Our robot vacuum mop sells without a station, and its owners still empty the bin and rinse the mops by hand.
We need a docking station that charges the robot, empties its bin and washes its mops. We will build it in our own plant, where our own tool room makes the tools.

1. Volume is 50,000 a year. Factory cost is at most €70, bought parts included.
2. It measures at most 470 mm wide, 300 mm deep and 430 mm high without its cord, and weighs at most 8 kg empty.
3. The robot is round, 350 mm across, 100 mm high and weighs 3.8 kg. Five sixths of that rests on two 70 mm wheels, 232 mm apart on its cross diameter. A castor runs 140 mm ahead of them. Ground clearance is 10 mm.
4. Its back, measured on a flat floor, has charging pads 90 mm apart and 70 mm up, and a bin outlet 84 x 10 mm centred 17.5 mm up. It communicates by 38 kHz infrared.
5. It turns two mop rings, 110 mm outside and 55 mm inside, centred 72 mm either side and 94 mm behind the axle. They can rise 8 mm on springs.
6. Charging is at 20 V and 2.25 A. Supply is 230 V through a standard C13 cord, with at most 600 W drawn while emptying.
7. It holds at least 1.3 litres of dust, 3 litres of clean water and 2 litres of used water. The owner carries all the water in one hand, in one trip.
8. Clean water flows at 0.25 litres a minute or more. Hair and grit must not stop the washing.
9. The robot stays in place while it charges, empties and washes.
10. It meets IEC 60335-1. Water spilt while refilling must not reach live parts.
11. Daily care is from the front and above, without tools.

---

**What the robot dictates**

The robot is 350 mm across and the depth limit is 300 mm, so its front must stay outside. It reverses in until its axle is 51 mm behind the station's front edge, and 124 mm of it stands out. Its castor remains on the floor.

The wheels rest 6.7 mm up. Over the 140 mm to the castor that is a lean of 2.7°, and it lifts the back by 6.7 × 315/140 = 15 mm. The dust slot is therefore centred at 32.5 mm and the contacts at 85.5 mm above the floor, within 1 mm of the pads' height.

The other loads are 37 N of robot, 15 kPa of suction and about 75 N of full water tank.

**Stacking the containers over the bay**

| Question | Chosen | Alternative | Why it loses |
|---|---|---|---|
| Place of tanks and fan | above the bay | beside it | the bay's housing is 410 mm wide; at the 470 mm limit 60 mm remains, and the fan is 96 mm across |
| Water | one divided tank | two tanks | two handles do not suit one hand |
| Used water | draw air from the tank, so that water follows | pump in the drain | hair and grit would pass through the pump |
| Mop washing | fixed combs, turned against by the robot | driven brush | another motor and wet shaft seal, against the €70 |
| Fan motor | universal motor on a triac | brushless motor with drive | the drive adds cost; at 15 s a day the brushes run 1.5 hours a year |

The dust tank stands on the left with the fan below it. The water tank stands on the right. Pumps and electrics fill the space behind the water tank.

**Holding the robot by its own weight**

Two rollers leave 351.6 mm between them and centre the robot. Each wheel drops into a studded hollow of 36.3 mm radius. The tracks climb to it at 10°, which puts its crest, with a row of studs on it, 15 mm ahead of the axle, where the slope is about 24°. With 31 N on the wheels, the hollows hold 31 × 15/33.1 = 14 N. Straight tracks of 7.5° would put the crest at 12 mm, where it holds only 11 N.

Each contact spring has a rate of 70,000 × 0.4⁴ / (8 × 4.6³ × 10) = 0.23 N/mm. It is compressed 5 mm at rest and 8 mm when docked, so it gives 1.2 to 1.8 N. Contacts and dust lip together push back with an estimated 9 N. The feet hold about 7 kg × 9.81 × 0.4 = 27 N against the 14 N that pulls the docked robot out, so that needs no ballast; the robot's push while driving in is to be measured.

**Dust from slot to bag**

A rigid spout ends 1 mm from the robot. The rubber bellows round it is pressed 2.5 mm, and the spout stops suction from folding it inward. A floor duct and a 32 mm bore riser lead to the bag.

At 15 kPa the dust tank's lid is pulled onto its gasket with 0.102 × 0.225 × 15,000 = 340 N, so the snap hook need only hold the gasket's squeeze; whether its 1.2 mm of ABS creeps under that is to be tested. Each long wall takes up to 0.225 × 0.08 × 15,000 = 270 N, so six frames brace the tank.

The fan motor gives 0.1 N m at 35,000 rpm, or 370 W at the shaft for 580 W drawn. It runs on two 608 bearings between rubber rings. Exhaust leaves through foam and 18 rear slots of 29 × 2.8 mm. Their 1,450 mm² exceeds the riser's 804 mm².

**Clean water down, used water up**

A bought peristaltic pump delivers 0.3 litres a minute; its gear motor is rated 0.15 N m at 200 rpm. A normally closed valve ahead of it stops a split pump tube from draining the tank.

The basin falls by 0.7° to a sump. From there used water rises about 358 mm, which takes 3.5 kPa. A relief valve opens at 7 kPa. Moving 8 litres of air a minute against 7 kPa takes 0.93 W, or 0.002 N m at 4,000 rpm; the air pump's motor gives 0.015 N m.

**A tank for one hand**

The tank hangs by its flange in a well. Three spigots enter lip seals before the clean-water valve opens in the last 3 mm.

The divider is thinnest at its weld, 2.3 mm. Under suction and water, about 8 kPa together, it sees up to 0.37 × 0.008 × 168² / 2.3² = 16 MPa at its side edges. ABS, which yields at about 40 MPa, bears that, but the weld is to be tested.

A bail spans both chambers, so the hand is above the load whichever is full. The 5 mm trunnion on the fuller side carries about 42 N at a 4.4 mm lever: 185 N mm / 12.3 mm³ = 15 MPa. A jerk can double that, and the sharp root adds a notch, so the root needs a radius, which isn't drawn yet, and the handle a lifting test.

**Keeping mains and water apart**

All 230 V boards sit in a flame-retardant box, with 2 mm wide cooling slots in its lid. Only two sheathed cords leave it, each through a strain relief. Kerbs on the deck turn spilt water toward the water well, which drains into the basin. Low-voltage leads run in clips on the well's rear wall and through slits in the roof. Hoses are silicone, tied at both ends.

**Materials and tools**

At 50,000 a year, with our own tool room, moulding pays for nearly every rigid piece, and one moulding can carry many bosses and ducts.

| Pieces | Material | Process and what it asks |
|---|---|---|
| Base, bottom plate, ramp, tray, floor duct, tanks | ABS | injection moulded; draft of 0.5 to 1° on most walls, slides for the base |
| Roof, chassis, rear cover, contact carrier | flame-retardant ABS | injection moulded |
| Shell, mains box and lid | flame-retardant PC-ABS | injection moulded |
| Contact panel | flame-retardant PC, passes infrared | injection moulded |
| Fan housing halves | flame-retardant PP | injection moulded, parted at the motor's axis |
| Rollers, latches, hinge brackets, saddles, poppet | acetal | injection moulded |
| Tank seals | silicone | pressed |
| Port lip, duct plug, fan rings, pump straps | EPDM | pressed; undercuts are stripped off |
| Filters, gaskets | foam | die-cut, flat |
| Pipes, riser | ABS | sawn from tube |
| Contacts | phosphor bronze, nickel-plated | stamped and bent from strip |
| Roller pins; springs | stainless steel | cold headed; coiled |

Fan motor, pumps, valve, 65 W supply, inlet, floats, bag and screws are bought.

**Building and tending it**

Assembly rises from the bottom plate: ramp, duct and base, then roof with shell, fan and chassis. Pumps, mains box and boards go in through the open back, so hoses and plugs stay within reach until the rear cover closes. Ten screws reopen it.

The owner lifts both tanks upward and draws the wash tray out forward. The bag is changed with the dust tank lifted, when a finger can free the lid's hook. A rubber plug under the station opens the floor duct after a blockage.

**Against the brief**

1. Volume: the processes suit it; press and assembly hours are to be worked out. Cost: not costed, so the €70 stays open until parts, moulding and assembly are priced. The universal motor and the undriven combs serve it.
2. Size: met, 422 × 272 × 386 mm against 470 × 300 × 430 mm. Mass: about 7 kg estimated, to be weighed.
3. Robot fit: met when docked, with about 1 mm to the rollers, the spout and the strainer. Driving in: not met as it stands; unsprung wheels cannot do it, and sprung ones are to be tested. The ramp's top is 15.5 mm up and the robot has 10 mm of ground clearance, so its tail and mops must slide up before its wheels climb. As the wheels reach the ramp, its top lies 211 mm behind the castor and the mops are 8 mm up on their springs. That holds unsprung wheels 7.5 × 140/211 = 5 mm off the floor, where they cannot drive. Combs low enough to avoid it would barely touch the docked mops, so before release the buyer must say how hard springs still press the wheels down at 5 mm of drop; if that is too little to drive up the ramp, a new layout of ramp and tray has to be worked out, which the model doesn't have.
4. Pads and outlet: met in position, with contacts 90 mm apart and a slot of 84 × 10 mm at the heights above. Infrared link: to be tested through the panel.
5. Mops: combs and trough lie under both rings. Washing result to be tested.
6. Charging: met, 20 V and 2.25 A. With both pumps and the valve on as well, the load would be 3.2 A and 0.1 A for the electronics, more than the supply's 3.25 A, so the control board pauses charging while it washes; that leaves 3.3 − 2.25 = 1.05 A. Inlet: met, C14. Emptying: the control board pauses charging and washing meanwhile. It can only switch the fan, not throttle it, and a fan of 600 W would leave nothing for the electronics, so the motor bought draws 580 W at most. Of the 20 W left, the electronics take at most 20 V × 0.1 A = 2 W besides the supply's losses; to be tested.
7. Dust: not shown. The bag holds 1.5 litres against 1.3, but only about 1 litre lies below its mouth; if a filling test falls short, the bag must grow. Clean water: met, about 3.9 litres to the brim against 3. Used water: met, about 2.2 litres before the float lifts against 2. One-hand carrying: possible by the one bail once its trunnions are proven, but 75 N is heavy with both chambers full, so owners are to try it.
8. Flow: met with a new pump tube, 0.3 litres a minute against 0.25; a worn one is to be measured. Hair: it meets no pump, but strainer and drain pipe are to be tested.
9. Staying in place: to be tested. The hollows hold 14 N against 9 N, but while washing, the mops' springs press on the combs and take load off the wheels. With the crest at 12 mm, about 3 N there would use the margin up; at 15 mm it takes about 7 N. The mops' force is to be measured. The steeper crest and tracks make the way in and out harder, so driving over wet studs is to be tested.
10. Safety and spilt water: to be tested.
11. Daily care: met; the tanks lift out, and tray and strainer come out forward, all by hand. Only the duct plug needs the station tipped.

design.py (build123d, millimetres) builds the pieces and their assembly, and ends with product, the parts list, where each made piece names the folder of its shop programs. Its other words: bodies: what moves as one, the first standing still; joins: how the copies of a body hold; joints: a tree, each at 0 in the pose drawn; after: joints that move first; holds_by: the pair that keeps a setting, or hand, or load; flexible: thin and springy; stops: copies that meet at the end of a range; followers: pushed along until they touch; springs: their two ends; cables: drawn only; order: each copy with the way it comes from, and how far; show: about six seconds of the product at work; comes_out: pulls right out; in_place: wound, tied or threaded where it sits; limbs: a latch, tab or flap that bends as part of its piece; carries: the load of its use; yearly: how many are made in a year; spec: the ratings, loads, sizes and flows of such a product; drives: what moves each axis. Part 1 of 4:

FILE: design.py
"""Docking station for a robot vacuum mop: it charges the robot, empties its bin and washes its mops."""
from math import asin, atan, cos, degrees, hypot, radians, sin, sqrt, tan

from build123d import *


# Moulding. Spans are (from, to); plans are (left, right, front, back); the large pieces share the station's origin.
WALL, THIN, RIB = 2.5, 2, 1.5
DRAFT, LOW_DRAFT, SHUT_OFF = 1, 0.5, 4  # the low draft is for deep walls; steel shuts on steel at the last
CORNER_R, ROOT_R = 1, 0.5  # inside corners between walls, and at the roots of ribs
GATE_RELIEF, GATE_ROOM = 0.8, 2.5  # depth of the pocket that clears the stub of a neighbour's gate
PLAY, LEAD_IN = 0.3, 0.4  # between mouldings; chamfer at the mouth of a seat
SCREW_D, SCREW_L, HEAD_D, HEAD_H = 2.9, 9.5, 5.5, 2.4  # ISO 7049 ST2.9 x 9.5
PILOT_D, PILOT_DEPTH, CLEAR_D, BOSS_D, BOSS_H = 2.4, 9, 3.3, 6.5, 8
WELL_D, GLUE_GAP = 7.5, 0.1  # room for a screw head; on a cemented seat's diameter
HINGE_PIN = (2.5, 10)  # ISO 8745: the three grooves of the half that is pressed in cut into their seat; drawn plain
PIN_SEAT, PIN_BORE = HINGE_PIN[0] - 0.03, HINGE_PIN[0] + 0.2  # pressed, and running
LUG_W = 4.4
MAGNET, WASHER = (10, 5), (3.2, 9, 0.8)  # the washer is ISO 7093
BOARD_T, BOARD_R = 1.6, 1.5
CLIP_W, WEEP_HOLE = 6, 4  # the fingers that hold leads; where spilt water runs off

# Base
BASE_X, BASE_BACK, BASE_Z = 205, 268, (0.8, 126)
BASE_WALL = 2.3
SCOOP = [(0, 9.5), (31, 14, 15), (35.5, 63, 60), (32.5, 123, 17), (10, 123)]  # y, z, radius of the side walls' front edge
SCOOP_ROOM = [(2.5, 7.4), (33.3, 12, 17), (37.9, 63), (38.2, 71), (35.2, 124.5, 14), (21.5, 125)]
SCOOP_TIP = 19
BAY_BACK = 230.5
BASE_GATE, BASE_GATE_D = (0, BAY_BACK + BASE_WALL / 2), 3.5  # the sprue stands on the bay's rear wall
BAY = [(197.7, -10), (197, 36, 6), (181, 57, 10), (178.5, BAY_BACK, 95)]  # the bay's right half in plan
WEB_Z = (70, 72.5)  # ties the bay wall to the outer wall
WEB_GAP = [(150, 195), (188, 195), (188, 245), (152, 245), (152, 280)]  # left open for duct and looms
PLATE_PILLARS = [(192, 92), (188, 180), (178, 255)]
ROOF_PILLARS = [(190.5, 120), (161, 255)]
FLANGE_Y, FLANGE_X = (252, 254.5), 190  # carries the rear cover
HATCH, HATCH_R, HATCH_T = (96, 128, 47, 67), 4, 1.2  # y and z on the left wall
HATCH_SEAM = 0.6  # wider under the hatch, for the stub of its gate
ROLLER_AT, ROLLER_D, ROLLER_Z, ROLLER_PIN_D = (187.8, 62), 24, (56.5, 69.5), 4
ROLLER_PIN_L, ROLLER_WINDOW = 24, (165, 190.5, 55.5, 70.4)
EYE_AT, EYE_TURN, EYE_D = (150.9, 203.8, 72), 44, 12

# Bottom plate, ramp and wash tray
PLATE_Z, PLATE_FRONT, CUP_TOP = (2, 4), 28, 6.5
FOOT, FEET = (12, 2), [(-190, 45), (190, 45), (-194, 253), (194, 253), (0, 45), (0, 215)]  # the outer four stand under the base's walls
RAMP_T, RAMP_LIP, RAMP_TOP, CROWN_X, CROWN_Y, TRACK_Y = 2.2, 2.4, 15.5, 92, 58, 100
TRACK_STEP = (40, 53, 9.35)  # from y, to y, z: the tracks climb steeply to it, so the hollows' crests stand 15 ahead of the axle
RAMP_SCREWS, RAMP_RIBS = [(-70, 74), (0, 74), (70, 74)], (35, 110, 135, 160)
DUCT_RIBS, SPILL_HOLES = (-22, 40), [(110, 256), (194, 140), (-194, 140)]
STUD_D, STUD_H, STUD_PITCH, STUD_FIRST, STUD_GRID = 3.2, 1.3, (6, 6.4), (101, 4), (16, 11)  # the sixth row stands on the crests
HOLLOW_X, HOLLOW_FLOOR = (98, 134), 5.4  # the seats of the robot's wheels
BASIN_FRONT, BASIN_FLOOR = 92, PLATE_Z[1] + RAMP_T
BASIN_FALL, BASIN_FLAT, BASIN_REACH, SUMP_D, SUMP_FLOOR = 0.7, 15, 320, 18, 3.2  # degrees toward the drain; radii from its axis
TRAY_Z, TRAY_BACK, SCRAPER_TOP = (10, 12), 222.5, 16.5
COMB, COMB_TOOTH = (55, 112, 5.8, 11), (3, 6)  # first tooth's x and y, pitch, teeth
TROUGH_Y, TROUGH_END = (172, 183), 80
TROUGH_LEG, WEEP_D, TRAY_NOTCH = 14, 1.5, (24, 60, 214, 230)
GRIP_AT, GRIP_D, GRIP_TOP = (0, 200), 38, 20
GRIP_WINDOW, GRIP_BRIDGE = (20, 11), 9  # for finger and thumb
TRAY_MAGNET_AT, TRAY_FEET = (117, 212.5), [(30, 104), (150, 108), (135, 175), (35, 206)]
TRAY_SLOTS, TRAY_SLOT = (40, 146, 12, 9), (2.5, 26)  # first slot's x and y, pitch, slots
COLUMN_AT, COLUMN_D, COLUMN_Z = (92.5, 216), 26, 65  # drain on the right; feed on the left
STRAINER_D, STRAINER_H, STRAINER_SLOT = COLUMN_D - 0.6, COLUMN_Z - 2 * PLAY - BASIN_FLOOR, (6, 2, 7)
STRAINER_WINDOW, SLOT_DRAFT, STRAINER_DRAFT = 20, 3, 0.6  # its open back, at the foot; the lean of that window's and the slots' sides, and of its wall
DRAIN_Z, FEED_Z = (SUMP_FLOOR + 1.3, 134), (57, 90)

# The robot as it stands docked: its wheels lie on the studs in the hollows, its castor on the floor, so it leans out by 2.7 degrees.
# The hollows' crests hold it with 14 N against the 9 N of contacts and port lip; with 10 mm of ground clearance its back begins at z = 25
ROBOT_D, WHEEL_D, CASTOR_AHEAD, DOCKED_Y = 350, 70, 140, 51
HOLLOW_R = WHEEL_D / 2 + STUD_H
AXLE_Z, ROBOT_LEAN = HOLLOW_FLOOR + HOLLOW_R, (HOLLOW_FLOOR + STUD_H) / CASTOR_AHEAD

# Roof
ROOF_Z, ROOF_FRONT, ROOF_R, LIP_Z = (126, 128.5), 3, 20, 122.7
ROOF_RIBS_X, ROOF_RIBS_Y, ROOF_RIB_H = (-70, 10, 70, 120), (20, 62, 104), 6
ROOF_GATE_X, ROOF_GATE, ROOF_EDGE_R = -50, (14, 1.6), 0.8  # the gate in the rear edge: width and depth; the top edge clears the shell's corner
INSIDE_BACK = 264.7  # where plates end in front of the rear cover
AIR_OUTLET, WELL_DRAIN, ROOF_WEEPS = (160, 140), (130, 196), [(-66, 218), (66, 218)]  # all above the basin and beside the robot

# Shell and strip
SHELL_X, SHELL_BACK, SHELL_Z, SHELL_R = 211, 271, (126, 332), 25  # at the top; it narrows by its draft
SHELL_FRONT, SHELL_WALL = -1, 3
SHELL_LEDGE = 195  # inner edge of the ledge that stands on the roof
SHELL_SCREWS = [(-150, 11), (-50, 13), (50, 11), (150, 11), (-199, 95), (199, 95), (-199, 225), (199, 225)]
NOTCH_Z, NOTCH_H, NOTCH_DEPTH = (157.5, 223, 296), 11, 3
STRIP_X, STRIP_Z, STRIP_T, STRIP_RIBS, STRIP_RIB_H, NOTCH_R = (-68, 4), (129.5, 322), 2, 20, 0.8, 12
CHANNEL_DEPTH, CHANNEL_TOP, STRIP_CHAMFER = 3, 312, 0.5  # the chamfers behind the strip clear the channel's corners
STRIP_PEGS, PEG_D = [(-52, 150), (-12, 150), (-52, 295), (-12, 295)], 3
PEG_HOLE, PEG_SLOT = 3.6, 5.2  # the lower pegs stand in holes and set the strip's height, the upper ones in upright slots
VENT_AT, VENT_SIZE, VENT_DEPTH, VENT_HOLE, VENT_PITCH = (48.5, 153.5), (40, 44), 0.8, 2, 3.7
VENT_COLUMNS = (9, 10, 11, 10, 11, 11, 10, 11, 10, 9)

# Rear cover
COVER_Y, COVER_SEAT = (265, 267.5), 262
COVER_SCREWS_LOW = [(side * 195.5, z) for side in (-1, 1) for z in (25, 108)]
COVER_SCREWS_HIGH = [(side * 198, z) for side in (-1, 1) for z in (150, 225, 300)]
EXHAUST_SLOTS, VENT_FOAM = (29, 2.8, 5.6, 9), (50, 50, 10)  # slots in two columns: length, width, pitch, rows
SOUND_AT, SOUND_SLOT, SOUND_ROWS = (172, 281), (26, 2.5), 7  # behind the buzzer
COVER_RIBS = [(-140, 50, 60), (-140, 50, 105), (-187, -60, 121), (-185, 185, 207)]  # from x, to x, z
COVER_PROP = (-186, -108, 292)  # bears on the dust well where the open lid leans
CORD_WRAP, CORD_GROOVE = (62, 146, 42, 108), (15, 20)

# Contact panel
PANEL, PANEL_FRONT = (-57, 57, 16, 99), 228  # x and z
CONTACT_X, CONTACT_Z, CONTACT_TIP, CONTACT_FACE = 45, 85.5, 216, (6, 12)
FRAME, FRAME_FRONT = (16.5, 20), 223
CONTACT_T, CONTACT_R, CONTACT_FLANGE, CONTACT_STROKE = 0.5, 1.5, 5, 4  # the docked robot takes 3 of the stroke
TAB_W, TAB_L, TAB_END, TAB_HOLE, TERMINAL_REACH = 4.8, 7, 249, (1.4, 3.4), 10  # DIN 46244 tab 4.8 x 0.5; its detent hole, and how far that is from the end
CONTACT_WINDOW = (-53, 53, 73, 97.5)
CARRIER_Y, CARRIER_H, CARRIER_SCREW_X, BEACON_SCREW_X = (238.5, 240.5), 28, 32, 21
BEACON_SIZE, BEACON_Y, BEACON_BEAM_X, RECEIVER_X = (50, 32), 250.5, 3.5, 12
BEACON_WINDOW, SHADE, SHADE_Y = (16.5, 6), (9, 10), (231, 232.5)  # half width and half height; the shade lets each beam cross the centre line by 2 degrees
CONTACT_SPRING = {"wire": 0.4, "outer": 5, "active_coils": 10, "free_length": 27}
CONTACT_SPRING_L = CARRIER_Y[0] - CONTACT_TIP - CONTACT_T
PORT, LIP_T, LIP_ROOM = (-42, 42, 27.5, 37.5), 1.3, 7  # the dust slot: x and z
LIP_FRONT, LIP_FOLD, LIP_SLANT, LIP_FLANGE, LIP_PRESS = 215, (227.8, 233), 52, 4, 2.5  # the fold takes up the press
SPOUT_T, SPOUT_NECK, SPOUT_GAP = 1.5, 1, 1  # its wall, the wall of its neck, its distance from the docked robot

# Dust duct and riser
RISER_AT, RISER_D, RISER_WALL, RISER_Z = (-168, 221), 35, 1.5, (48, 249.5)
DUCT_Y, DUCT_Z, DUCT_SPLIT, DUCT_END = (234, 264), (13, 48), PORT[3] + SPOUT_NECK + GLUE_GAP / 2, 55
DUCT_BEND_X, DUCT_SOCKET, DUCT_SCREWS = -112, 10, [(61, 256), (-189, 203)]
CLEANOUT_END, CLEANOUT_RIM = -30, 6  # the opening in the duct's floor
DUST_SEAL, SEAL_HOLE = (47, 4.2), RISER_D + 5  # the lip's diameter and height

# Chassis
DECK_Z, DECK_X = (315.5, 318), 207.5
TANK_ROOM, TANK_LIFT, WELL_WALL = 1, 220, 2.2
WATER_WELL_Z, DUST_WELL_Z = (185, 187.5), (246.5, 249)
GUIDE_W, GUIDE_INSET, GUIDE_Z, GUIDE_RAMP = 4, 22, (222, 230), 10  # ribs that centre the water tank on its seals: width, distance from the corners, span and angle of the lead-in
CHASSIS_PILLARS = [(-36, 34), (181, 34), (45, 180), (140, 180)]
SERVICE_Y = 217  # where boards and the mains box seat on the rear wall's bosses
HOSE_Z, HOSE_GRIP, NIPPLE_Z, OUTLET_OFFSET = 149, 10, 174, 4.5
HOSE, DRAIN_HOSE, NIPPLE, DRAIN_NIPPLE = 7, 11, (5.2, 3), (9.6, 6.5)  # outside; outside and bore
TIE_INSET, BEND = 3, 3.2  # of a tie from its hose's end; the radius of a lead's bend, in diameters
APRONS, APRON_Z = [(18, 58), (100, 140)], 172  # carry the pumps' lower cradles
CLEAN_PORT, DIRTY_PORT, AIR_PORT = (-30, 150), (87.9, 110), (176, 188.5)
WATER_SEAL, SEAL_GROOVE = (9.2, 8.2, 10.5), (16.6, 19.4, 3)  # the lip's bore and height, and the seal's height; the groove's diameters and depth
DUST_PADS, KERB_H, DUST_KERB_H = [(-182, 40), (-112, 40), (-112, 205), (-187, 190)], 3, 5
DUST_WEEP, SCUPPERS_Y, SCUPPER, WELL_DRAIN_D = (-189, 240), (50, 110, 170), (24, 14, 1.2), 7

# Dust tank
DUST_RIM, DUST_RIM_R, DUST_RIM_Z = (-202, -92, 7, 264), (9, 2), (330.5, 338)
DUST_LEDGE, DUST_FLANGE_TOP = 333, 342
HOOD, HOOD_R, HOOD_TOP, HOOD_DRAFT, HOOD_SEAM, SEAM_GAP = (-197, -97, 12, 249), 6, 384, 2, 35, 0.4
FINGER_NOTCH = (40, 59, 334.5)  # y, y, floor
DUST_TUB, DUST_TUB_R, DUST_FLOOR = (-198, -96, 23, 248), 10, 252.5
DUST_HINGE = (261, 339)  # y and z
DUST_KNUCKLE_R, DUST_KNUCKLE_W = 3, 6
HOOK_Y, HOOK_W, HOOK_T, HOOK_BARB, HOOK_END, HOOK_SWING, HOOK_ROOM, HOOK_WINDOW = 15, 14, 1.2, 0.8, 325, 7.5, 2.3, 2.4
HOOK_CATCH = DUST_RIM_Z[0] - PLAY  # the barb passes the rim before the lid meets its stop
HOOK_LEAD_IN = 0.6  # the chamfer that leads the hook's tail into its slot
BAG_RIBS, FILTER_RIBS, FILTER_LIFT = (-30, -10, 10, 30), (-3.5, -2.5, -1.5, -0.5, 0.5, 1.5), 6
TUB_RIBS_Y, TUB_RIB, TUB_RIB_TOP = (44, 76, 108, 140, 169, 198), (8, 2.4), 322  # they brace the walls against the suction
DUST_INLET_TOP, FILTER_AT, FILTER, FILTER_R, FILTER_T = 336, (-147, 169), (56, 56), 6, 5
GRILLE, GRILLE_POSTS, GRILLE_SLOTS = (78, 56), (70, 30), (4, 22, 7, 9)  # slots in two rows: width, length, pitch, count
DUST_MAGNET_AT, BAG, BAG_Z = (-116, 228), (-188, -106, 42, 243), (272, 378)
BAG_MOUTH, BAG_LOBE_X, SPIGOT_D, COLLAR = (196, 355.5), -144, 33.5, (40, 4)  # the mouth's y and z; the collar's width and thickness
GASKET_T, GASKET_SQUEEZE = 3, 1.1  # closed-cell sponge
DUST_GASKET, LID_GASKET = (1.4, 3.8), (0.8, 4.7)  # how far each reaches past its rim, and its width

# Water tank
TANK, TANK_R, TANK_Z, TANK_DRAFT = (-61.5, 206.5, 4, 213), 18, (321, 386), 1.3
TUB, TUB_R, TUB_FLOOR = (-54, 199, 11.5, 205.5), 12, 199
TANK_MID = (TANK[0] + TANK[1]) / 2
TUB_MID, DIVIDER_T, WELD_STROKE = (TUB[2] + TUB[3]) / 2, (4.4, 3.5), 1.2  # the divider's roots in tub and top
TUB_FEET, FOOT_END = [(TANK_MID + x, TUB_MID + y) for x in (-85, 85) for y in (-58, 58)], 188
BREATHER_D, BREATHER_Z = 2.5, 382  # in the front left corner
RECESS_Z, LID_OFFSET, LID_W, LID_Y, LID_R, LID_TOP = 372, 65, 88, (62, 186.5), 6, 385.5
WATER_HINGE, WATER_SWING, WATER_KNUCKLE_R, BRACKET_W, BRACKET_T, BRACKET_SCREW_X = (191, 381.5), 180, 3.5, 44, 3, 14
LATCH_Y, LATCH_Z, LATCH_W, LATCH_REACH, TOP_RIM, RELIEF_AT = 48, (377, 380), 13, 12.5, 9.5, (172, 46)
TONGUE_END = LATCH_Y + 8  # of each lid, under its latch
HANDLE_W, HANDLE_ARM, HANDLE_Z, HANDLE_R, TRUNNION_D = 18, 4, (375.5, 385), 1.5, 5
SADDLE, SADDLE_SCREW_Y = (8, 27, 3), 9.5
PIPE_D, PIPE_WALL, FEED_D, FEED_WALL, SOCKET_H, STANDPIPE_TOP, STAY_PAD = 10, 1.5, 5, 1, 8, 348, (14, 6)
CLEAN_FLOAT_AT, DIRTY_FLOAT_Z, FLOAT, FLOAT_TRAVEL, STOP_RING = (-6, 187), 290, (26, 12.6, 20), (18, 28), (15, 3)  # travel: clean, dirty
SEAT_Z, SEAT, SEAT_BORE, SEAT_HOLES, AIR_CAP_D = DIRTY_FLOAT_Z + FLOAT[2] + FLOAT_TRAVEL[1], (23, 3), PIPE_D - 0.4, (3.4, 8.4), 26  # holes: diameter, radius of their circle
VALVE_BORE, VALVE_LIFT, POPPET_D, CAGE_D, CAGE_H = 8, 3, 15, 21, 26
VALVE_SPRING = {"wire": 0.5, "outer": 8, "active_coils": 6, "free_length": 26}
SPIGOT_END, POPPET_END, CAGE_TOP = 189.5, 192.8, TUB_FLOOR + WALL + CAGE_H
POPPET_SEAL = (15.6, 2.5)  # the lip's diameter and height
POPPET_Z = TUB_FLOOR + WALL + VALVE_LIFT + 0.85 * POPPET_SEAL[1]
VALVE_SPRING_L = CAGE_TOP - THIN - POPPET_Z - THIN

# Fan, pumps and valve
FAN_X, FAN_Z = -140, 190
FAN_Y = {"tail": 36, "frame": 46, "shroud": 118, "eye": 148}
SHROUD_D, FRAME_D, TAIL_D, RING_T, RING_BORE = 96, 66, 28, 4, 76
FAN_PORT_AT, FAN_END = (FAN_X, 175), 199
FAN_SCREWS = [(FAN_X + side * reach, y) for side in (-1, 1) for reach, y in ((27, 34), (58.5, 80), (58.5, 142), (58.5, 190))]
FAN_LEGS, FAN_EAR = [(-181, 32), (-99, 32), (-126.5, 215)], 9
FAN_WALL, FAN_TAPER, FAN_LEAD_Y, PLENUM_END_R = 2.2, 5, 60, 14
EXHAUST_X, EXHAUST_Y, EXHAUST_NECK, EXHAUST_MOUTH, EXHAUST_WALL = (-190, -90), (46, 200.5, 242), (-147.5, -105.5), -188, 2.6
EXHAUST_AT, FOAM, EXHAUST_GASKET = ((EXHAUST_MOUTH + EXHAUST_NECK[1]) / 2, 158), (79, 60, 10), (1.5, 5)
CORD_D, CORD_X, CORD_CLIPS_Y = 6, -68, (125, 197)  # H05VV-F 3 x 0.75
BUSH_HOLE, BUSH_HEAD, BUSH_TAIL, BUSH_PANEL = (11.1, 10), (14, 6), 9, 2.4  # strain relief: the hole and its flats; the head's width and height
FAN_OUTLETS, FAN_OUTLET = [(FAN_X + k * 16, 78) for k in (-1.5, -0.5, 0.5, 1.5)], (12, 48)
PUMP_Y, CLEAN_PUMP_X, AIR_PUMP_X, PUMP_MOTOR_D = 237, 38, 120, 32
PUMPS = [(CLEAN_PUMP_X, PUMP_Y), (AIR_PUMP_X, PUMP_Y)]
PUMP_Z, PUMP_HEAD, PUMP_MOTOR_TOP, BARB_Y, BARB_REACH = 137, (44, 26), 212, 12, 32
STRAP_Z, STRAP_W, STRAP_EAR, STRAP_Y, STRAP_STRETCH = 190, 20, 25, 229, 1
CRADLE_Z = 13  # a cradle stands this far above and below each strap
STRAP_SPIGOT = (5.5, 1.7)  # the washer seats on it, so the screw is tight and the ear is squeezed by 15 %
SOLENOID_AT, SOLENOID_SCREW, SOLENOID_REACH, SOLENOID_TOP = (-38, 249), (13, -16), 26, 186

# Electrics. Upright boards are placed by x and z; sockets by their place on the board, with their number of ways.
MAINS_BOX, MAINS_BOX_Y = (-52, 106, 226, 312), 259  # x and z; its rim
MAINS_BOX_SCREWS = [(x, z) for x in (-32, 78) for z in (243, 295)]
MAINS_LID_SCREWS = [(-30, 223.5), (84, 223.5), (-54.5, 300), (108.5, 300)]
MAINS_SEAT = 227  # of the boards in the box
FAN_LEAD_X, DC_LEAD_Z, BUSH_Y = -8, 240, MAINS_BOX_Y - BUSH_HOLE[1] / 2  # low voltage leaves at the supply's secondary end
INLET_AT, INLET_CUT, INLET_FLANGE, INLET_BEHIND = (-30, 269), (27.5, 32), (31, 36, 3), 24  # IEC 60320 C14
MAINS_BOARD_AT, MAINS_BOARD_SIZE, MAINS_BOARD_HOLES = (19, 269), (52, 78), (44, 70)
MAINS_SOCKETS = {"mains": (18.5, 14, 2), "fan": (9, -30, 2), "supply": (-6, 31, 2), "trigger": (-20, -20, 2)}
SUPPLY_AT, SUPPLY_SIZE, SUPPLY_HOLES, SUPPLY_H = (75, 269), (50.8, 76.2), (44.5, 69.9), 25  # the usual 2 x 3 inch open frame
CONTROL_AT, CONTROL_SIZE, CONTROL_HOLES = (154, 268), (72, 84), (64, 76)
CONTROL_SOCKETS = {"supply": (31, 24, 2), "fan": (31, 12, 4), "dust": (31, 1, 3), "level": (31, -11, 3), "valve": (31, -24, 2),
                   "clean pump": (19, -37, 2), "air pump": (7, -37, 2), "charge": (-6, -37, 2), "beacon": (-19, -37, 5),
                   "tray": (-31, -24, 3), "probes": (-31, -12, 2), "eye": (-31, 0, 3)}
BEACON_SOCKET, SENSOR_SOCKET = (0, 10), (0, 4)
SENSOR_SIZE, SENSOR_SCREW_X, SENSOR_OFFSET = (28, 18), 10, 5.5  # each sensor lies on its board's back, in 1.7 mT or more of its magnet's field
TRAY_SENSOR_AT, TRAY_SENSOR_Z = (122, 241), 25.5
LEVEL_SENSOR_AT, LEVEL_SENSOR_Y = (CLEAN_FLOAT_AT[0], TUB_FLOOR + WALL + SOCKET_H + FLOAT[2] / 2 - SENSOR_OFFSET), 214.5
LOOM_SLOT, LOOM_Y = (154, 182, 218, 232), 238  # the plugs pass the slot in the roof; each lead is then drawn into a slit of its own
LOOM_SLITS = {"plus": (157, 1.6), "minus": (161, 1.6), "beacon": (166, 2.6), "tray": (171, 2), "eye": (176, 2)}  # x, and the lead's diameter
WALL_RUN, WALL_CLIPS = (222, 216), [(-26, 0), (32, 0), (88, 0), (112, 1), (160, 1)]  # z of two runs along the well's rear wall; x and run of their clips
BAY_RUN_Y, BAY_RUN_Z, BAY_CLIPS_X = 240, 118, (70, 130)  # under the roof
PROBE_D, PROBE_Z, PROBE_AT, PROBE_BARREL = 2, (13, 73.5), (4.5, 6.8), (3.2, 10)  # from the drain column's axis


# Sketches and features that the mouldings share
CUT = Mode.SUBTRACT
PLANES = {"z": (Plane.XY, 1), "y": (Plane.XZ, -1), "x": (Plane.YZ, 1)}


def lean(height, angle=LOW_DRAFT):
    return height * tan(radians(angle))


def middle(span):
    return (span[0] + span[1]) / 2


def both(points):
    """The points and their mirror images in x."""
    return [(side * x, y) for x, y in points for side in (-1, 1)]


def row(x, y, pitch, count):
    return [(x + k * pitch, y) for k in range(count)]


def pair(at, offset):
    return [(at[0] - offset, at[1]), (at[0] + offset, at[1])]


def around(at, size):
    return at[0] - size[0] / 2, at[0] + size[0] / 2, at[1] - size[1] / 2, at[1] + size[1] / 2


def wider(plan, by):
    return plan[0] - by, plan[1] + by, plan[2] - by, plan[3] + by


def corners(at, size):
    return [(at[0] + a * size[0] / 2, at[1] + b * size[1] / 2) for a in (-1, 1) for b in (-1, 1)]


def outline(points):
    """A polygon; a point's third number is the radius of that corner."""
    with BuildSketch() as sketch:
        Polygon(*[p[:2] for p in points], align=None)
        for x, y, radius in [p for p in points if len(p) > 2 and p[2]]:
            fillet(sketch.vertices().sort_by_distance((x, y, 0))[0], radius)
    return sketch.sketch


def rect(plan, radius=0):
    """A rectangle; radius may be a pair, for the first and the second edge across."""
    left, right, front, back = plan
    near, far = radius if isinstance(radius, tuple) else (radius, radius)
    return outline([(left, front, near), (right, front, near), (right, back, far), (left, back, far)])


def rects(plans, radius=0):
    with BuildSketch() as sketch:
        add([rect(plan, radius) for plan in plans])
    return sketch.sketch


def band(plan, radius, width):
    """A rectangular ring, width inward from the plan."""
    return rect(plan, radius) - rect(wider(plan, -width), max(radius - width, 0.5))


def discs(points, diameter, bore=0):
    with BuildSketch() as sketch:
        with Locations(*points):
            Circle(diameter / 2)
            if bore:
                Circle(bore / 2, mode=CUT)
    return sketch.sketch


def grown(shape, by):
    with BuildSketch() as sketch:
        add(shape)
        offset(amount=by, kind=Kind.INTERSECTION)
    return sketch.sketch


def pull(sketch, start, end, draft=DRAFT, mode=Mode.ADD, along="z", edge=0):
    """Extrudes a sketch from start to end, its sides leaning in by the draft and its far edge rounded. Along y it is drawn in x and z; along x, in y and z."""
    plane, sign = PLANES[along]
    root, way = plane.offset(sign * start), plane.z_dir * sign * (end - start)
    solids = extrude(root * sketch, amount=way.length, dir=way.normalized(), mode=Mode.PRIVATE).solids()
    if draft:
        sides = [[f for f in solid.faces() if abs(f.normal_at().dot(plane.z_dir)) < 0.01] for solid in solids]
        solids = [solid.draft(faces, Plane(root.origin, z_dir=way), draft) for solid, faces in zip(solids, sides)]
    if edge:
        solids = [solid.fillet(edge, solid.faces().sort_by(Axis(root.origin, way))[-1].edges()) for solid in solids]
    add(solids, mode=mode)


def blend(radius, **spans):
    """Rounds the inside corners that lie wholly within the spans, which are given as x, y and z."""
    sides = {}
    for face in faces():
        for edge in face.edges():
            if all(min(span) - 0.01 < getattr(edge @ t, axis.upper()) < max(span) + 0.01 for axis, span in spans.items() for t in (0, 0.5, 1)):
                sides.setdefault(edge, []).append(face.normal_at(edge @ 0.5))
    fillet([edge for edge, normals in sides.items() if normals[0].cross(normals[-1]).dot(edge % 0.5) < -0.5], radius)


def spin(points, mode=Mode.ADD, at=(0, 0, 0), along="z", arc=360):
    """Revolves a section of (radius, place along the axis) about an axis through at."""
    plane = Plane(at, *{"z": ((1, 0, 0), (0, -1, 0)), "y": ((1, 0, 0), (0, 0, 1)), "x": ((0, 0, 1), (0, 1, 0))}[along])
    revolve(plane * outline(points), Axis(at, plane.y_dir), arc, mode=mode)


def holes(points, start, end, diameter=CLEAR_D, along="z"):
    pull(discs(points, diameter), start, end, 0, CUT, along)


def seats(points, mouth, end, diameter, draft=0, along="z"):
    """Holes with a lead-in."""
    pull(discs(points, diameter), mouth, end, draft, CUT, along)
    pull(discs(points, diameter + 2 * LEAD_IN), mouth, mouth + (1.5 if end > mouth else -1.5) * LEAD_IN, 45, CUT, along)


def pilots(points, mouth, end, along="z"):
    """Cored holes for the thread-forming screws."""
    seats(points, mouth, end, PILOT_D, LOW_DRAFT, along)


def bosses(points, root, tip, along="z", depth=PILOT_DEPTH):
    pull(discs(points, BOSS_D), root, tip, LOW_DRAFT, along=along)
    pilots(points, tip, tip + (depth if root > tip else -depth), along)


def wells(points, mouth, seat, along="z", bore=WELL_D):
    """Hollow posts that take a screw's head down to a floor, whose far side lies at seat."""
    way = 1 if seat > mouth else -1
    pull(discs(points, bore + 2 * THIN), mouth, seat, LOW_DRAFT, along=along)
    pull(discs(points, bore), mouth, seat - way * THIN, LOW_DRAFT, CUT, along)
    holes(points, mouth, seat, along=along)


def cup(plan, radius, mouth, bottom, wall=WALL, draft=DRAFT, edge=0):
    """A drafted tub, open at mouth; the plan is its outside there. The edge round its bottom has that radius."""
    way = 1 if bottom > mouth else -1
    pull(rect(plan, radius), mouth, bottom, draft, edge=edge)
    pull(rect(wider(plan, -wall), radius - wall), mouth, bottom - way * wall, draft, CUT)


def clips(points, root, tip, gap, along="z", turned=False):
    """Pairs of fingers that pinch a lead between them; it runs along the sketch's first axis, or along its second if turned."""
    fingers = [around((x + side * (gap + RIB) / 2, y), (RIB, CLIP_W)) if turned else around((x, y + side * (gap + RIB) / 2), (CLIP_W, RIB)) for x, y in points for side in (-1, 1)]
    pull(rects(fingers), root, tip, LOW_DRAFT, along=along)


def ring_of(at, radius, count):
    return [(at[0] + radius * cos(radians(360 * k / count)), at[1] + radius * sin(radians(360 * k / count))) for k in range(count)]


def tube(diameter, wall, length):
    with BuildPart() as piece:
        pull(discs([(0, 0)], diameter, diameter - 2 * wall), 0, length, 0)
    return piece.part


# The base and the bay
def bay_plan(by=0):
    plan = outline(BAY + [(-p[0], *p[1:]) for p in BAY[::-1]])
    return grown(plan, by) if by else plan


def side_view(edge, back):
    """A side wall from its scooped front edge to the back."""
    return outline([(edge[0][0], -5), (back, -5), (back, 131), (edge[-1][0], 131), *edge[::-1]])


def roller_windows():
    return rects([ROLLER_WINDOW, (-ROLLER_WINDOW[1], -ROLLER_WINDOW[0], *ROLLER_WINDOW[2:])], 1)


def port_plan(by=0):
    return rect(wider(PORT, by), 2 + by)


def panel_windows():
    return rect(CONTACT_WINDOW, 2) + port_plan(LIP_ROOM)


def make_base(eye=True):
    inner, web = BASE_X - BASE_WALL, (WEB_Z[0] - CORNER_R, WEB_Z[1] + CORNER_R)
    room = rect((-inner, inner, 1, BASE_BACK + 10)) - bay_plan(BASE_WALL)
    with BuildPart() as base:
        pull(rect((-BASE_X, BASE_X, 0, BASE_BACK)) - bay_plan(), *BASE_Z, 0)
        pull(side_view(SCOOP, BASE_BACK + 1), -BASE_X - 1, BASE_X + 1, 0, Mode.INTERSECT, "x")
        pull(rect((-BASE_X, BASE_X, LIP_Z - 5, BASE_Z[1] + 1)), 0, SCOOP_TIP, 0, CUT, "y")
        # hollow behind the bay wall, from above and from below, down to a web
        with BuildPart(mode=CUT):
            pull(room, BASE_Z[1], WEB_Z[1], LOW_DRAFT)
            pull(room, BASE_Z[0], WEB_Z[0], LOW_DRAFT)
            pull(side_view(SCOOP_ROOM, BASE_BACK + 20), -BASE_X, BASE_X, 0, Mode.INTERSECT, "x")
        blend(CORNER_R)
        pull(outline(WEB_GAP + [(-x, y) for x, y in WEB_GAP[::-1]]) - bay_plan(BASE_WALL + lean(WEB_Z[0]) + 0.1), *web, 0, CUT)
        pull(rect((-inner + 0.7, inner - 0.7, INSIDE_BACK, BASE_BACK)), *web, 0, CUT)
        pull(rect((-inner, inner, PLATE_FRONT - PLAY, BASE_BACK)), BASE_Z[0], PLATE_Z[1], DRAFT, CUT)
        # bosses for the pillars of bottom plate and roof, flanges for the rear cover
        pull(discs(both(PLATE_PILLARS), BOSS_D), WEB_Z[1], WEB_Z[0] + BOSS_H, LOW_DRAFT)
        pull(discs(both(ROOF_PILLARS), BOSS_D), WEB_Z[0], WEB_Z[1] - BOSS_H, LOW_DRAFT)
        pilots(both(PLATE_PILLARS), WEB_Z[0], WEB_Z[0] + BOSS_H)
        pilots(both(ROOF_PILLARS), WEB_Z[1], WEB_Z[1] - BOSS_H)
        flanges = rects([(FLANGE_X, inner + 1, FLANGE_Y[0] - 0.5, FLANGE_Y[1]), (-inner - 1, -FLANGE_X, FLANGE_Y[0] - 0.5, FLANGE_Y[1])])
        pull(flanges, WEB_Z[0], PLATE_Z[1], LOW_DRAFT)
        pull(flanges, WEB_Z[1], BASE_Z[1], LOW_DRAFT)
        blend(CORNER_R, y=(FLANGE_Y[0] - 0.5, FLANGE_Y[1]))
        bosses(COVER_SCREWS_LOW, middle(FLANGE_Y), COVER_SEAT, "y", 8.5)
        # guide rollers: windows and pin bosses
        pull(roller_windows(), BAY[1][1], ROLLER_AT[1] + ROLLER_D / 2 + 1, LOW_DRAFT, CUT, "y")
        pull(rects([around((x - x / abs(x), y), (10, 8)) for x, y in both([ROLLER_AT])], 1.5), WEB_Z[1], ROLLER_Z[0] + ROLLER_PIN_L, LOW_DRAFT)
        holes(both([ROLLER_AT]), WEB_Z[0], ROLLER_Z[0] + ROLLER_PIN_L, ROLLER_PIN_D - 0.04)
        # windows behind the contact panel, the eye, and the hatch with its rebate
        pull(panel_windows(), BAY_BACK, BAY_BACK + 4, 0, CUT, "y")
        if eye:
            with Locations(eye_place()):
                Cylinder(EYE_D / 2, 10, mode=CUT)
        pull(rect(HATCH, HATCH_R), -BASE_X, -BASE_X + HATCH_T, 0, CUT, "x")
        pull(rect(wider(HATCH, -THIN), HATCH_R - THIN), -BASE_X, -BASE_X + 4, 0, CUT, "x")
    return base.part


def eye_place():
    """On the bay wall's right bend, z pointing into the bay."""
    return Plane(EYE_AT, z_dir=(-sin(radians(EYE_TURN)), -cos(radians(EYE_TURN)), 0)).location


def make_side_hatch():
    front, back, _, top = wider(HATCH, -PLAY)
    with BuildPart() as hatch:
        pull(rect((front, back, HATCH[2] + HATCH_SEAM, top), HATCH_R - PLAY), -BASE_X, -BASE_X + HATCH_T, 0, along="x")
        pull(band(wider(HATCH, -THIN - GLUE_GAP / 2), HATCH_R - THIN, HATCH_T), -BASE_X + HATCH_T, -BASE_X + HATCH_T + 3, 0, along="x")
        blend(ROOT_R, y=(HATCH[0] + THIN + 1, HATCH[1] - THIN - 1), z=(HATCH[2] + THIN + 1, HATCH[3] - THIN - 1))
    return hatch.part


def track_height(y):
    near, far, step = TRACK_STEP
    if y < far:
        return min(step, RAMP_LIP + (step - RAMP_LIP) * y / near)
    return step + (RAMP_TOP - step) * (y - far) / (TRACK_Y - far)


def stud_height(x, y):
    """The studs follow the track, and dip with it into the hollow."""
    if HOLLOW_X[0] < abs(x) < HOLLOW_X[1] and abs(y - DOCKED_Y) < HOLLOW_R:
        return min(track_height(y), AXLE_Z - sqrt(HOLLOW_R**2 - (y - DOCKED_Y)**2))
    return track_height(y)


def basin_height(at, beyond=0):
    return BASIN_FLOOR + lean(hypot(at[0] - COLUMN_AT[0], at[1] - COLUMN_AT[1]) + beyond - BASIN_FLAT, BASIN_FALL)


def ramp_body(plan, drop, inset):
    """Two wheel tracks, each with a hollow, and a steeper crown between them, lowered by drop."""
    def slope(run, *step):
        return outline([(-10, -5), (BAY_BACK, -5), (BAY_BACK, RAMP_TOP - drop), (run, RAMP_TOP - drop), *step, (0, RAMP_LIP - drop), (-10, RAMP_LIP - drop)])

    crown = CROWN_X - inset
    with BuildPart() as body:
        pull(slope(CROWN_Y), -BASE_X, BASE_X, 0, along="x")
        pull(outline([(-crown - 3, -5), (crown + 3, -5), (crown - 1, RAMP_TOP + 1), (1 - crown, RAMP_TOP + 1)]), -20, BAY_BACK, 0, Mode.INTERSECT, "y")
        pull(slope(TRACK_Y, *[(y, TRACK_STEP[2] - drop) for y in TRACK_STEP[1::-1]]), -BASE_X, BASE_X, 0, along="x")
        pull(plan, BASE_Z[0], RAMP_TOP + 1, DRAFT, Mode.INTERSECT)
        near, far, radius = HOLLOW_X[0] - inset, HOLLOW_X[1] + inset, HOLLOW_R + drop
        for side in (-1, 1):
            spin([(radius - 9, side * (near - 1)), (radius, side * near), (radius, side * far), (radius - 9, side * (far + 1))], CUT, (0, DOCKED_Y, AXLE_Z), "x")
    return body.part


def basin_plan(by=0):
    plan = bay_plan(by - PLAY - RAMP_T - 0.3) & rect((-BASE_X, BASE_X, BASIN_FRONT - by, BASE_BACK))
    with BuildSketch() as sketch:
        add(plan)
        fillet(sketch.vertices().group_by(Axis.Y)[0], 10 + by)
    return sketch.sketch


def plate_rebate():
    """The bottom plate's room under the ramp; the mould's parting climbs its front edge."""
    with BuildPart(mode=Mode.PRIVATE) as rebate:
        pull(rect((-2 * BASE_X, 2 * BASE_X, PLATE_FRONT - PLAY - lean(PLATE_Z[1] - BASE_Z[0], SHUT_OFF), 2 * BASE_BACK)), BASE_Z[0], PLATE_Z[1], SHUT_OFF)
    return rebate.part


def make_ramp():
    studs = [(side * (STUD_FIRST[0] + i * STUD_PITCH[0]), STUD_FIRST[1] + k * STUD_PITCH[1]) for side in (-1, 1) for i in range(STUD_GRID[0]) for k in range(STUD_GRID[1])]
    room, drain, rise = bay_plan(-STUD_D).face(), (*COLUMN_AT, 0), lean(BASIN_REACH - BASIN_FLAT, BASIN_FALL)
    ribs = rects([(x - RIB / 2, x + RIB / 2, 0, BAY_BACK) for reach in RAMP_RIBS for x in (-reach, reach)])
    with BuildPart() as ramp:
        add(ramp_body(bay_plan(-PLAY) & rect((-BASE_X, BASE_X, 0, BASE_BACK)), 0, 0))
        with BuildPart(mode=CUT):
            add(ramp_body(bay_plan(-PLAY - RAMP_T) & rect((-BASE_X, BASE_X, 0, BASIN_FRONT + 2)), RAMP_T, RAMP_T))
            pull(basin_plan(RAMP_T), RAMP_TOP, BASE_Z[0], DRAFT, CUT)
            fillet(edges().filter_by_position(Axis.Z, RAMP_TOP - RAMP_T - 0.01, RAMP_TOP).filter_by(Axis.X).group_by(Axis.Y)[-1], CORNER_R)
            pull(ribs, RAMP_TOP, BASE_Z[0], LOW_DRAFT, CUT)
        add(plate_rebate(), mode=CUT)
        # the basin falls from all sides to a sump under the drain pipe; its underside follows, and stands on the ribs
        with BuildPart(mode=CUT):
            spin([(0, BASIN_FLOOR), (BASIN_FLAT, BASIN_FLOOR), (BASIN_REACH, BASIN_FLOOR + rise), (BASIN_REACH, RAMP_TOP + 1), (0, RAMP_TOP + 1)], at=drain)
            pull(basin_plan(), RAMP_TOP, PLATE_Z[1], DRAFT, Mode.INTERSECT)
        blend(CORNER_R, y=(BASIN_FRONT, BAY_BACK), z=(BASIN_FLOOR, BASIN_FLOOR + rise), x=(-BAY[2][0], BAY[2][0]))
        with BuildPart(mode=CUT):
            start = 3 * BASIN_FLAT
            spin([(start, PLATE_Z[0]), (BASIN_REACH, PLATE_Z[0]), (BASIN_REACH, PLATE_Z[1] + rise), (start + 0.1, PLATE_Z[1] + lean(start - BASIN_FLAT, BASIN_FALL))], at=drain)
            pull(basin_plan(-0.3), PLATE_Z[1], RAMP_TOP, DRAFT, Mode.INTERSECT)
            pull(ribs, RAMP_TOP, BASE_Z[0], LOW_DRAFT, CUT)
        pull(discs([COLUMN_AT], SUMP_D + 2 * THIN), PLATE_Z[1], SUMP_FLOOR - THIN, 10)
        pull(discs([COLUMN_AT], SUMP_D), BASIN_FLOOR, SUMP_FLOOR, 10, CUT)
        bosses(RAMP_SCREWS, RAMP_TOP - 1, CUP_TOP, depth=8)
        with Locations(*[(x, y, stud_height(x, y) - 1) for x, y in studs if room.is_inside((x, y, 0))]):
            Cone(STUD_D / 2 + 0.3, STUD_D / 4, STUD_H + 1, align=(Align.CENTER, Align.CENTER, Align.MIN))
    return ramp.part


def make_bottom_plate():
    under, top = PLATE_Z
    edge = BASE_X - BASE_WALL - PLAY
    with BuildPart() as plate:
        pull(rect((-edge, edge, PLATE_FRONT, INSIDE_BACK), 2), under, top, 0)
        wells(both(PLATE_PILLARS), under, WEB_Z[0], bore=WELL_D + 0.5)
        wells(RAMP_SCREWS, under, CUP_TOP)
        for places, tip in ((DUCT_SCREWS, DUCT_SPLIT - THIN), (pair(TRAY_SENSOR_AT, SENSOR_SCREW_X), TRAY_SENSOR_Z)):
            pull(discs(places, BOSS_D + 1), top, tip, LOW_DRAFT)
            pilots(places, tip, tip - PILOT_DEPTH)
            pull(discs(places, BOSS_D - THIN), under, tip - PILOT_DEPTH - RIB, DRAFT, CUT)
        pull(rects([(x, x + RIB, DUCT_Y[0] + 3, DUCT_Y[1] - 3) for x in DUCT_RIBS]), top, DUCT_Z[0])
        holes(SPILL_HOLES, under, top, WEEP_HOLE)
        holes([COLUMN_AT], under, top, SUMP_D + 2 * THIN + 1)
        pull(cleanout_plan(3), under, top, 0, CUT)
    return plate.part


def grip_dome(inset):
    rise = GRIP_TOP - TRAY_Z[1]
    radius = (GRIP_D**2 / 4 + rise**2) / (2 * rise)
    with BuildPart(mode=Mode.PRIVATE) as dome:
        with Locations((*GRIP_AT, GRIP_TOP - radius)):
            Sphere(radius - inset)
        pull(discs([GRIP_AT], GRIP_D), TRAY_Z[0], GRIP_TOP + 1, 0, Mode.INTERSECT)
    return dome.part


def make_wash_tray():
    under, top = TRAY_Z
    notches = rects([TRAY_NOTCH, (-TRAY_NOTCH[1], -TRAY_NOTCH[0], *TRAY_NOTCH[2:])], 3) + rect(around((COLUMN_AT[0], COLUMN_AT[1] + 15), (32, 62)), 12)
    plan = (basin_plan(-1.5) & rect((-BASE_X, BASE_X, 0, TRAY_BACK))) - notches
    (near, far), (left, right, *_) = TROUGH_Y, around((-COLUMN_AT[0], 0), (TROUGH_LEG, 0))
    trough = outline([(left, near, 3), (TROUGH_END, near, 3), (TROUGH_END, far, 3), (right, far, 1), (right, TRAY_BACK - 0.5, 3), (left, TRAY_BACK - 0.5, 3)])
    with BuildSketch() as floor:
        add(grown(grown(plan, -RIB) - trough, -CORNER_R - ROOT_R))
        offset(amount=CORNER_R + ROOT_R)
    with BuildPart() as tray:
        pull(plan, under, top + WALL, DRAFT)
        pull(floor.sketch, top + WALL, top, DRAFT, CUT, edge=CORNER_R)
        for at in both(TRAY_FEET):
            pull(discs([at], 7, 4), under, basin_height(at, 3.5), 0)
        # each mop turns over a comb and over a trough, which the feed pipe fills and a weep hole drains
        pull(rects([around(at, COMB_TOOTH) for at in both(row(*COMB))], 0.6), top, SCRAPER_TOP, 3)
        pull(trough, top + WALL, SCRAPER_TOP, 3)
        pull(grown(trough, -THIN), SCRAPER_TOP, top, DRAFT, CUT, edge=ROOT_R)
        holes([(TROUGH_END - 6, middle(TROUGH_Y))], under, top, WEEP_D)
        pull(rects([around(at, TRAY_SLOT) for at in both(row(*TRAY_SLOTS))], 1), under, top, 0, CUT)
        # the domed grip with its two windows, and the pocket of the magnet, whose cap lies above the water
        add(grip_dome(0))
        add(grip_dome(THIN), mode=CUT)
        pull(rects([around((GRIP_AT[0], GRIP_AT[1] + side * (GRIP_BRIDGE + GRIP_WINDOW[1]) / 2), GRIP_WINDOW) for side in (-1, 1)], 5), GRIP_TOP, under, DRAFT, CUT)
        pull(discs([TRAY_MAGNET_AT], MAGNET[0] + 2 * THIN), top, top + MAGNET[1] + RIB)
        seats([TRAY_MAGNET_AT], top + MAGNET[1] + RIB, top, MAGNET[0] + GLUE_GAP)
    return tray.part


def make_magnet_cap():
    with BuildPart() as cap:
        pull(discs([(0, 0)], MAGNET[0]), 0, RIB, 0)
    return cap.part


def strainer_window():
    half, top = STRAINER_WINDOW / 2, STRAINER_H - THIN
    return outline([(-half, 0), (half, 0), (half - lean(top, SLOT_DRAFT), top), (lean(top, SLOT_DRAFT) - half, top)])


def make_strainer():
    """Clips round the drain pipe from the front; origin on the pipe's axis, at the basin's floor."""
    height = STRAINER_H
    with BuildPart() as strainer:
        pull(discs([(0, 0)], STRAINER_D), 0, height, STRAINER_DRAFT)
        pull(discs([(0, 0)], STRAINER_D - 2 * RIB), 0, height - THIN, STRAINER_DRAFT, CUT)
        pull(strainer_window(), 5, COLUMN_D, 0, CUT, "y")
        holes([(0, 0)], 0, height, PIPE_D)
        pull(outline([(-4.6, 0), (4.6, 0), (4.6, 3), (9, 9), (9, COLUMN_D), (-9, COLUMN_D), (-9, 9), (-4.6, 3)]), height - THIN, height, 0, CUT)
        add(strainer_slots(), mode=CUT)
    return strainer.part


def foot_slots(diameter, count, start=0, arc=360):
    """The slots round the foot of a strainer."""
    with BuildPart(mode=Mode.PRIVATE) as slots:
        with BuildSketch(mode=Mode.PRIVATE) as plan:
            with PolarLocations(diameter / 2 - 1, count, start, arc):
                Rectangle(*STRAINER_SLOT[:2])
        pull(plan.sketch, 0, STRAINER_SLOT[2], SLOT_DRAFT)
    return slots.part


def strainer_slots():
    return foot_slots(COLUMN_D, 9, 170, 225)


def make_roller():
    half, rim, hub = (ROLLER_Z[1] - ROLLER_Z[0]) / 2, ROLLER_D / 2, ROLLER_PIN_D / 2 + 0.1
    upper = [(rim - 0.4, half - 0.5, 0.6), (rim - THIN, half - 0.5), (rim - THIN - 0.2, 1, CORNER_R), (hub + 1.8, 1, CORNER_R), (hub + 1.6, half), (hub, half)]
    with BuildPart() as roller:
        spin([(rim, 0), *upper, *[(p[0], -p[1], *p[2:]) for p in upper[::-1]]])
    return roller.part


def roller_pin_section():
    shank = ROLLER_PIN_D / 2
    return [(0, -1.5), (3.2, -1.5), (3.5, -1.2), (3.5, 0), (shank, 0), (shank, ROLLER_PIN_L - 0.8), (shank - 0.4, ROLLER_PIN_L), (0, ROLLER_PIN_L)]


def make_roller_pin():
    with BuildPart() as pin:
        spin(roller_pin_section())
    return pin.part


def make_drain_pipe():
    return tube(PIPE_D, PIPE_WALL, DRAIN_Z[1] - DRAIN_Z[0])


def make_feed_pipe():
    return tube(FEED_D, FEED_WALL, FEED_Z[1] - FEED_Z[0])


ELBOW_AXIS, ELBOW_REACH = 5, 22  # above the pipe's end, and ahead of its axis


def drain_elbow_cores():
    """Sections of the upright and of the level bore."""
    seat, bore = (PIPE_D + GLUE_GAP) / 2, PIPE_D / 2 - PIPE_WALL
    return ([(0, -SOCKET_H), (seat + lean(SOCKET_H), -SOCKET_H), (seat, 0), (bore + 0.1, 0), (bore, ELBOW_AXIS + bore), (0, ELBOW_AXIS + bore + 0.3)],
            [(0, -ELBOW_REACH), (bore - 0.1, -ELBOW_REACH), (bore - 0.3, 0), (0, 0)])

def make_drain_elbow():
    """Cemented on the drain pipe from the open back, with its hose already on; origin on the pipe's end."""
    (upright, level), hub, neck, axis = drain_elbow_cores(), PIPE_D / 2 + 1.7, DRAIN_NIPPLE[0] / 2, (0, 0, ELBOW_AXIS)
    with BuildPart() as elbow:
        spin([(0, -SOCKET_H), (hub, -SOCKET_H), (hub, 0.3), (neck + 0.5, 2), (neck + 0.5, ELBOW_AXIS + neck + 0.3, 1.5), (0, ELBOW_AXIS + neck + 0.8)])
        spin([(0, 0), (neck, 0), (neck, 5.5 - ELBOW_REACH), (neck + 0.6, 5 - ELBOW_REACH), (neck - 0.4, -ELBOW_REACH), (0, -ELBOW_REACH)], at=axis, along="y")
        spin(upright, CUT)
        spin(level, CUT, axis, "y")
    return elbow.part


# Contact panel, charging contacts and the dust port
def contact_places():
    return both([(CONTACT_X, CONTACT_Z)])


def make_contact_panel():
    """Passes infrared: beacon and receiver look through it."""
    frames = [around(at, FRAME) for at in contact_places()]
    with BuildPart() as panel:
        pull(rect(PANEL, 1.5), BAY_BACK, PANEL_FRONT, along="y")
        pull(rects(frames, 1.5), PANEL_FRONT, FRAME_FRONT, 2, along="y")
        pull(rects([wider(frame, -THIN) for frame in frames], 0.8), BAY_BACK, FRAME_FRONT + THIN, DRAFT, CUT, "y", ROOT_R)
        pull(rects([wider(around(at, CONTACT_FACE), PLAY) for at in contact_places()]), FRAME_FRONT, PANEL_FRONT, 0, CUT, "y")
        pull(port_plan(LIP_ROOM), PANEL_FRONT, BAY_BACK, 0, CUT, "y")
        bosses(pair((0, CONTACT_Z), CARRIER_SCREW_X), BAY_BACK, CARRIER_Y[0], "y", 8.5)
    return panel.part


def make_contact_carrier():
    front, back = CARRIER_Y
    half, reach = CONTACT_FACE[0] / 2 + PLAY, CONTACT_FACE[1] / 2 + CONTACT_FLANGE
    wall_back = BAY_BACK + BASE_WALL + lean(BASE_Z[1] - CONTACT_Z)
    with BuildPart() as carrier:
        pull(rect((PANEL[0] - 1, PANEL[1] + 1, CONTACT_Z - CARRIER_H / 2, CONTACT_Z + CARRIER_H / 2), 2), back, front, along="y")
        pull(rects([around(at, (THIN + 0.5, 8)) for at in pair((0, CONTACT_Z), PANEL[1] - 1)]), front, wall_back, along="y")
        # each contact: two guide ribs, two stops, a peg for its spring, a notch for its tab
        for x, z in contact_places():
            pull(rects([around((x + side * (half + RIB / 2), z), (RIB, 2 * reach)) for side in (-1, 1)]), front, BAY_BACK + 0.3, LOW_DRAFT, along="y")
            pull(rects([around((x, z + side * 7.6), (2 * half + RIB, 1.4)) for side in (-1, 1)]), front, BAY_BACK + CONTACT_T + CONTACT_STROKE, along="y")
            pull(discs([(x, z)], 3.6), front, front - 10, along="y")
            pull(rect((x - half + 0.1, x + half - 0.1, z + reach - RIB, z + CARRIER_H)), front, back, 0, CUT, "y")
        # two windows; a fin between them carries a shade, whose edges cut off the left and the right beam at the centre line
        width, height = BEACON_WINDOW
        pull(rects([(*sorted((side * RIB / 2, side * width)), CONTACT_Z - height, CONTACT_Z + height) for side in (-1, 1)], 0.5), front, back, 0, CUT, "y")
        pull(rect(around((0, CONTACT_Z), SHADE)), SHADE_Y[1], SHADE_Y[0], 0, along="y")
        for y, fin in ((SHADE_Y[1], (RIB + 0.2, SHADE[1])), (front, (RIB, SHADE[1] + 2 * lean(front - SHADE_Y[1], SHUT_OFF)))):
            with BuildSketch(Plane.XZ.offset(-y)):
                add(rect(around((0, CONTACT_Z), fin)))
        loft()
        holes(pair((0, CONTACT_Z), CARRIER_SCREW_X), front, back, along="y")
        bosses(pair((0, CONTACT_Z), BEACON_SCREW_X), back, BEACON_Y, "y")
    return carrier.part


def make_contact():
    """A hat of strip: its face lies on z = 0, its flanges stop on the panel's back, and the upper one runs on into the tab for the lead."""
    t, half, depth, end = CONTACT_T, CONTACT_FACE[1] / 2, BAY_BACK - CONTACT_TIP, TAB_END - CONTACT_TIP
    outer, inner, tip, edge = CONTACT_R + t, CONTACT_R, half + CONTACT_FLANGE, CONTACT_FACE[0] / 2
    front, back = [(half, 0, outer), (half, depth, inner)], [(half - t, depth + t, outer), (half - t, t, inner)]
    upper = front + [(tip, depth, outer), (tip, end), (tip - t, end), (tip - t, depth + t, inner)] + back
    lower = front + [(tip, depth), (tip, depth + t)] + back
    with BuildPart() as contact:
        pull(outline(upper + [(-p[0], *p[1:]) for p in lower[::-1]]), -edge, edge, 0, along="x")
        pull(rects([(*sorted((side * TAB_W / 2, side * (edge + 1))), end - TAB_L, end + 1) for side in (-1, 1)]), tip - 1, tip + 1, 0, CUT, "y")
        holes([(0, end - TAB_HOLE[1])], tip - 1, tip + 1, TAB_HOLE[0], "y")
    return contact.part


def make_contact_spring():
    return tube(CONTACT_SPRING["outer"], CONTACT_SPRING["wire"], CONTACT_SPRING_L)


def robot_axis():
    """In plan, at the height of the dust slot."""
    return 0, DOCKED_Y + (AXLE_Z - middle(PORT[2:])) * ROBOT_LEAN


def make_port_spout():
    """Cemented into the duct up to its shoulder, it holds the port lip open against the suction; its end follows the robot's round back."""
    shoulder, tail = DUCT_Y[0], DUCT_Y[0] + THIN + 0.5
    with BuildPart() as spout:
        pull(port_plan(SPOUT_T), shoulder, LIP_FRONT, along="y")
        holes([robot_axis()], 0, PANEL[3], ROBOT_D + 2 * SPOUT_GAP)
        fillet(faces().sort_by(Axis.Y)[0].edges(), ROOT_R)
        pull(port_plan(SPOUT_NECK), shoulder, tail, 0, along="y")
        for end in (LIP_FRONT, tail):
            pull(port_plan(), shoulder, end, -LOW_DRAFT, CUT, "y")
    return spout.part


def make_port_lip():
    """A bellows of 40 Shore A round the spout: cemented on the duct by its flange, with one fold, and a snout that is trimmed to the robot's round back."""
    bore = SPOUT_T + GLUE_GAP / 2
    with BuildPart() as lip:
        pull(port_plan(LIP_FLANGE), LIP_FOLD[1], DUCT_Y[0], 0, along="y")
        for mouth, mode in ((port_plan(bore + LIP_T), Mode.ADD), (port_plan(bore), CUT)):
            pull(mouth, LIP_FRONT, DUCT_Y[0], 0, mode, "y")
            for root in LIP_FOLD:
                pull(mouth, root, middle(LIP_FOLD), -LIP_SLANT, mode, "y")
        holes([robot_axis()], 0, PANEL[3], ROBOT_D - 2 * LIP_PRESS)
    return lip.part


def duct_plan(by=0, right=DUCT_END, radius=5):
    half = (DUCT_Y[1] - DUCT_Y[0]) / 2 + by
    bend, end = Vector(DUCT_BEND_X, middle(DUCT_Y)), Vector(RISER_AT)
    across = (end - bend).normalized().cross(Vector(0, 0, 1)) * half
    shift = across.X * half / (half + across.Y)
    return outline([(right + by, bend.Y - half, radius + by), (right + by, bend.Y + half, radius + by), (bend.X + shift, bend.Y + half, 20 + by),
                    tuple(end + across)[:2], tuple(end - across)[:2], (bend.X - shift, bend.Y - half, 20 - by)]) + discs([RISER_AT], RISER_D + 5 + 2 * by)


def cleanout_plan(by=0):
    return duct_plan(by - CLEANOUT_RIM, CLEANOUT_END, 2 * CLEANOUT_RIM)


def port_notch():
    """Takes the port spout's neck; the lip's flange covers its leaning sides."""
    left, right, low, _ = wider(PORT, SPOUT_NECK + GLUE_GAP / 2)
    flare = lean(DUCT_SPLIT - low, SHUT_OFF)
    return outline([(left - flare, DUCT_SPLIT), (left, low, 3), (right, low, 3), (right + flare, DUCT_SPLIT)])


def make_floor_duct():
    ears = [(DUCT_END - 1, DUCT_SCREWS[0][0] + 5, DUCT_SCREWS[0][1] - 5, DUCT_SCREWS[0][1] + 3), (DUCT_SCREWS[1][0] - 5, RISER_AT[0] - 5, DUCT_SCREWS[1][1] - 4, RISER_AT[1] - 6)]
    with BuildPart() as duct:
        pull(duct_plan(), DUCT_SPLIT, DUCT_Z[0])
        pull(rects(ears, 2), DUCT_SPLIT, DUCT_SPLIT - THIN, 0)
        pull(duct_plan(-THIN), DUCT_SPLIT, DUCT_Z[0] + THIN, DRAFT, CUT)
        blend(CORNER_R, z=(DUCT_Z[0], DUCT_Z[0] + THIN))
        pull(duct_plan(-0.95), DUCT_SPLIT, DUCT_SPLIT - RIB, 0, CUT)  # a step for the weld
        pull(port_notch(), DUCT_Y[0] - 1, DUCT_Y[0] + 4, 0, CUT, "y")
        pull(cleanout_plan(), DUCT_Z[0], DUCT_Z[0] + THIN, 0, CUT)
        holes(DUCT_SCREWS, DUCT_SPLIT - THIN, DUCT_SPLIT)
    return duct.part
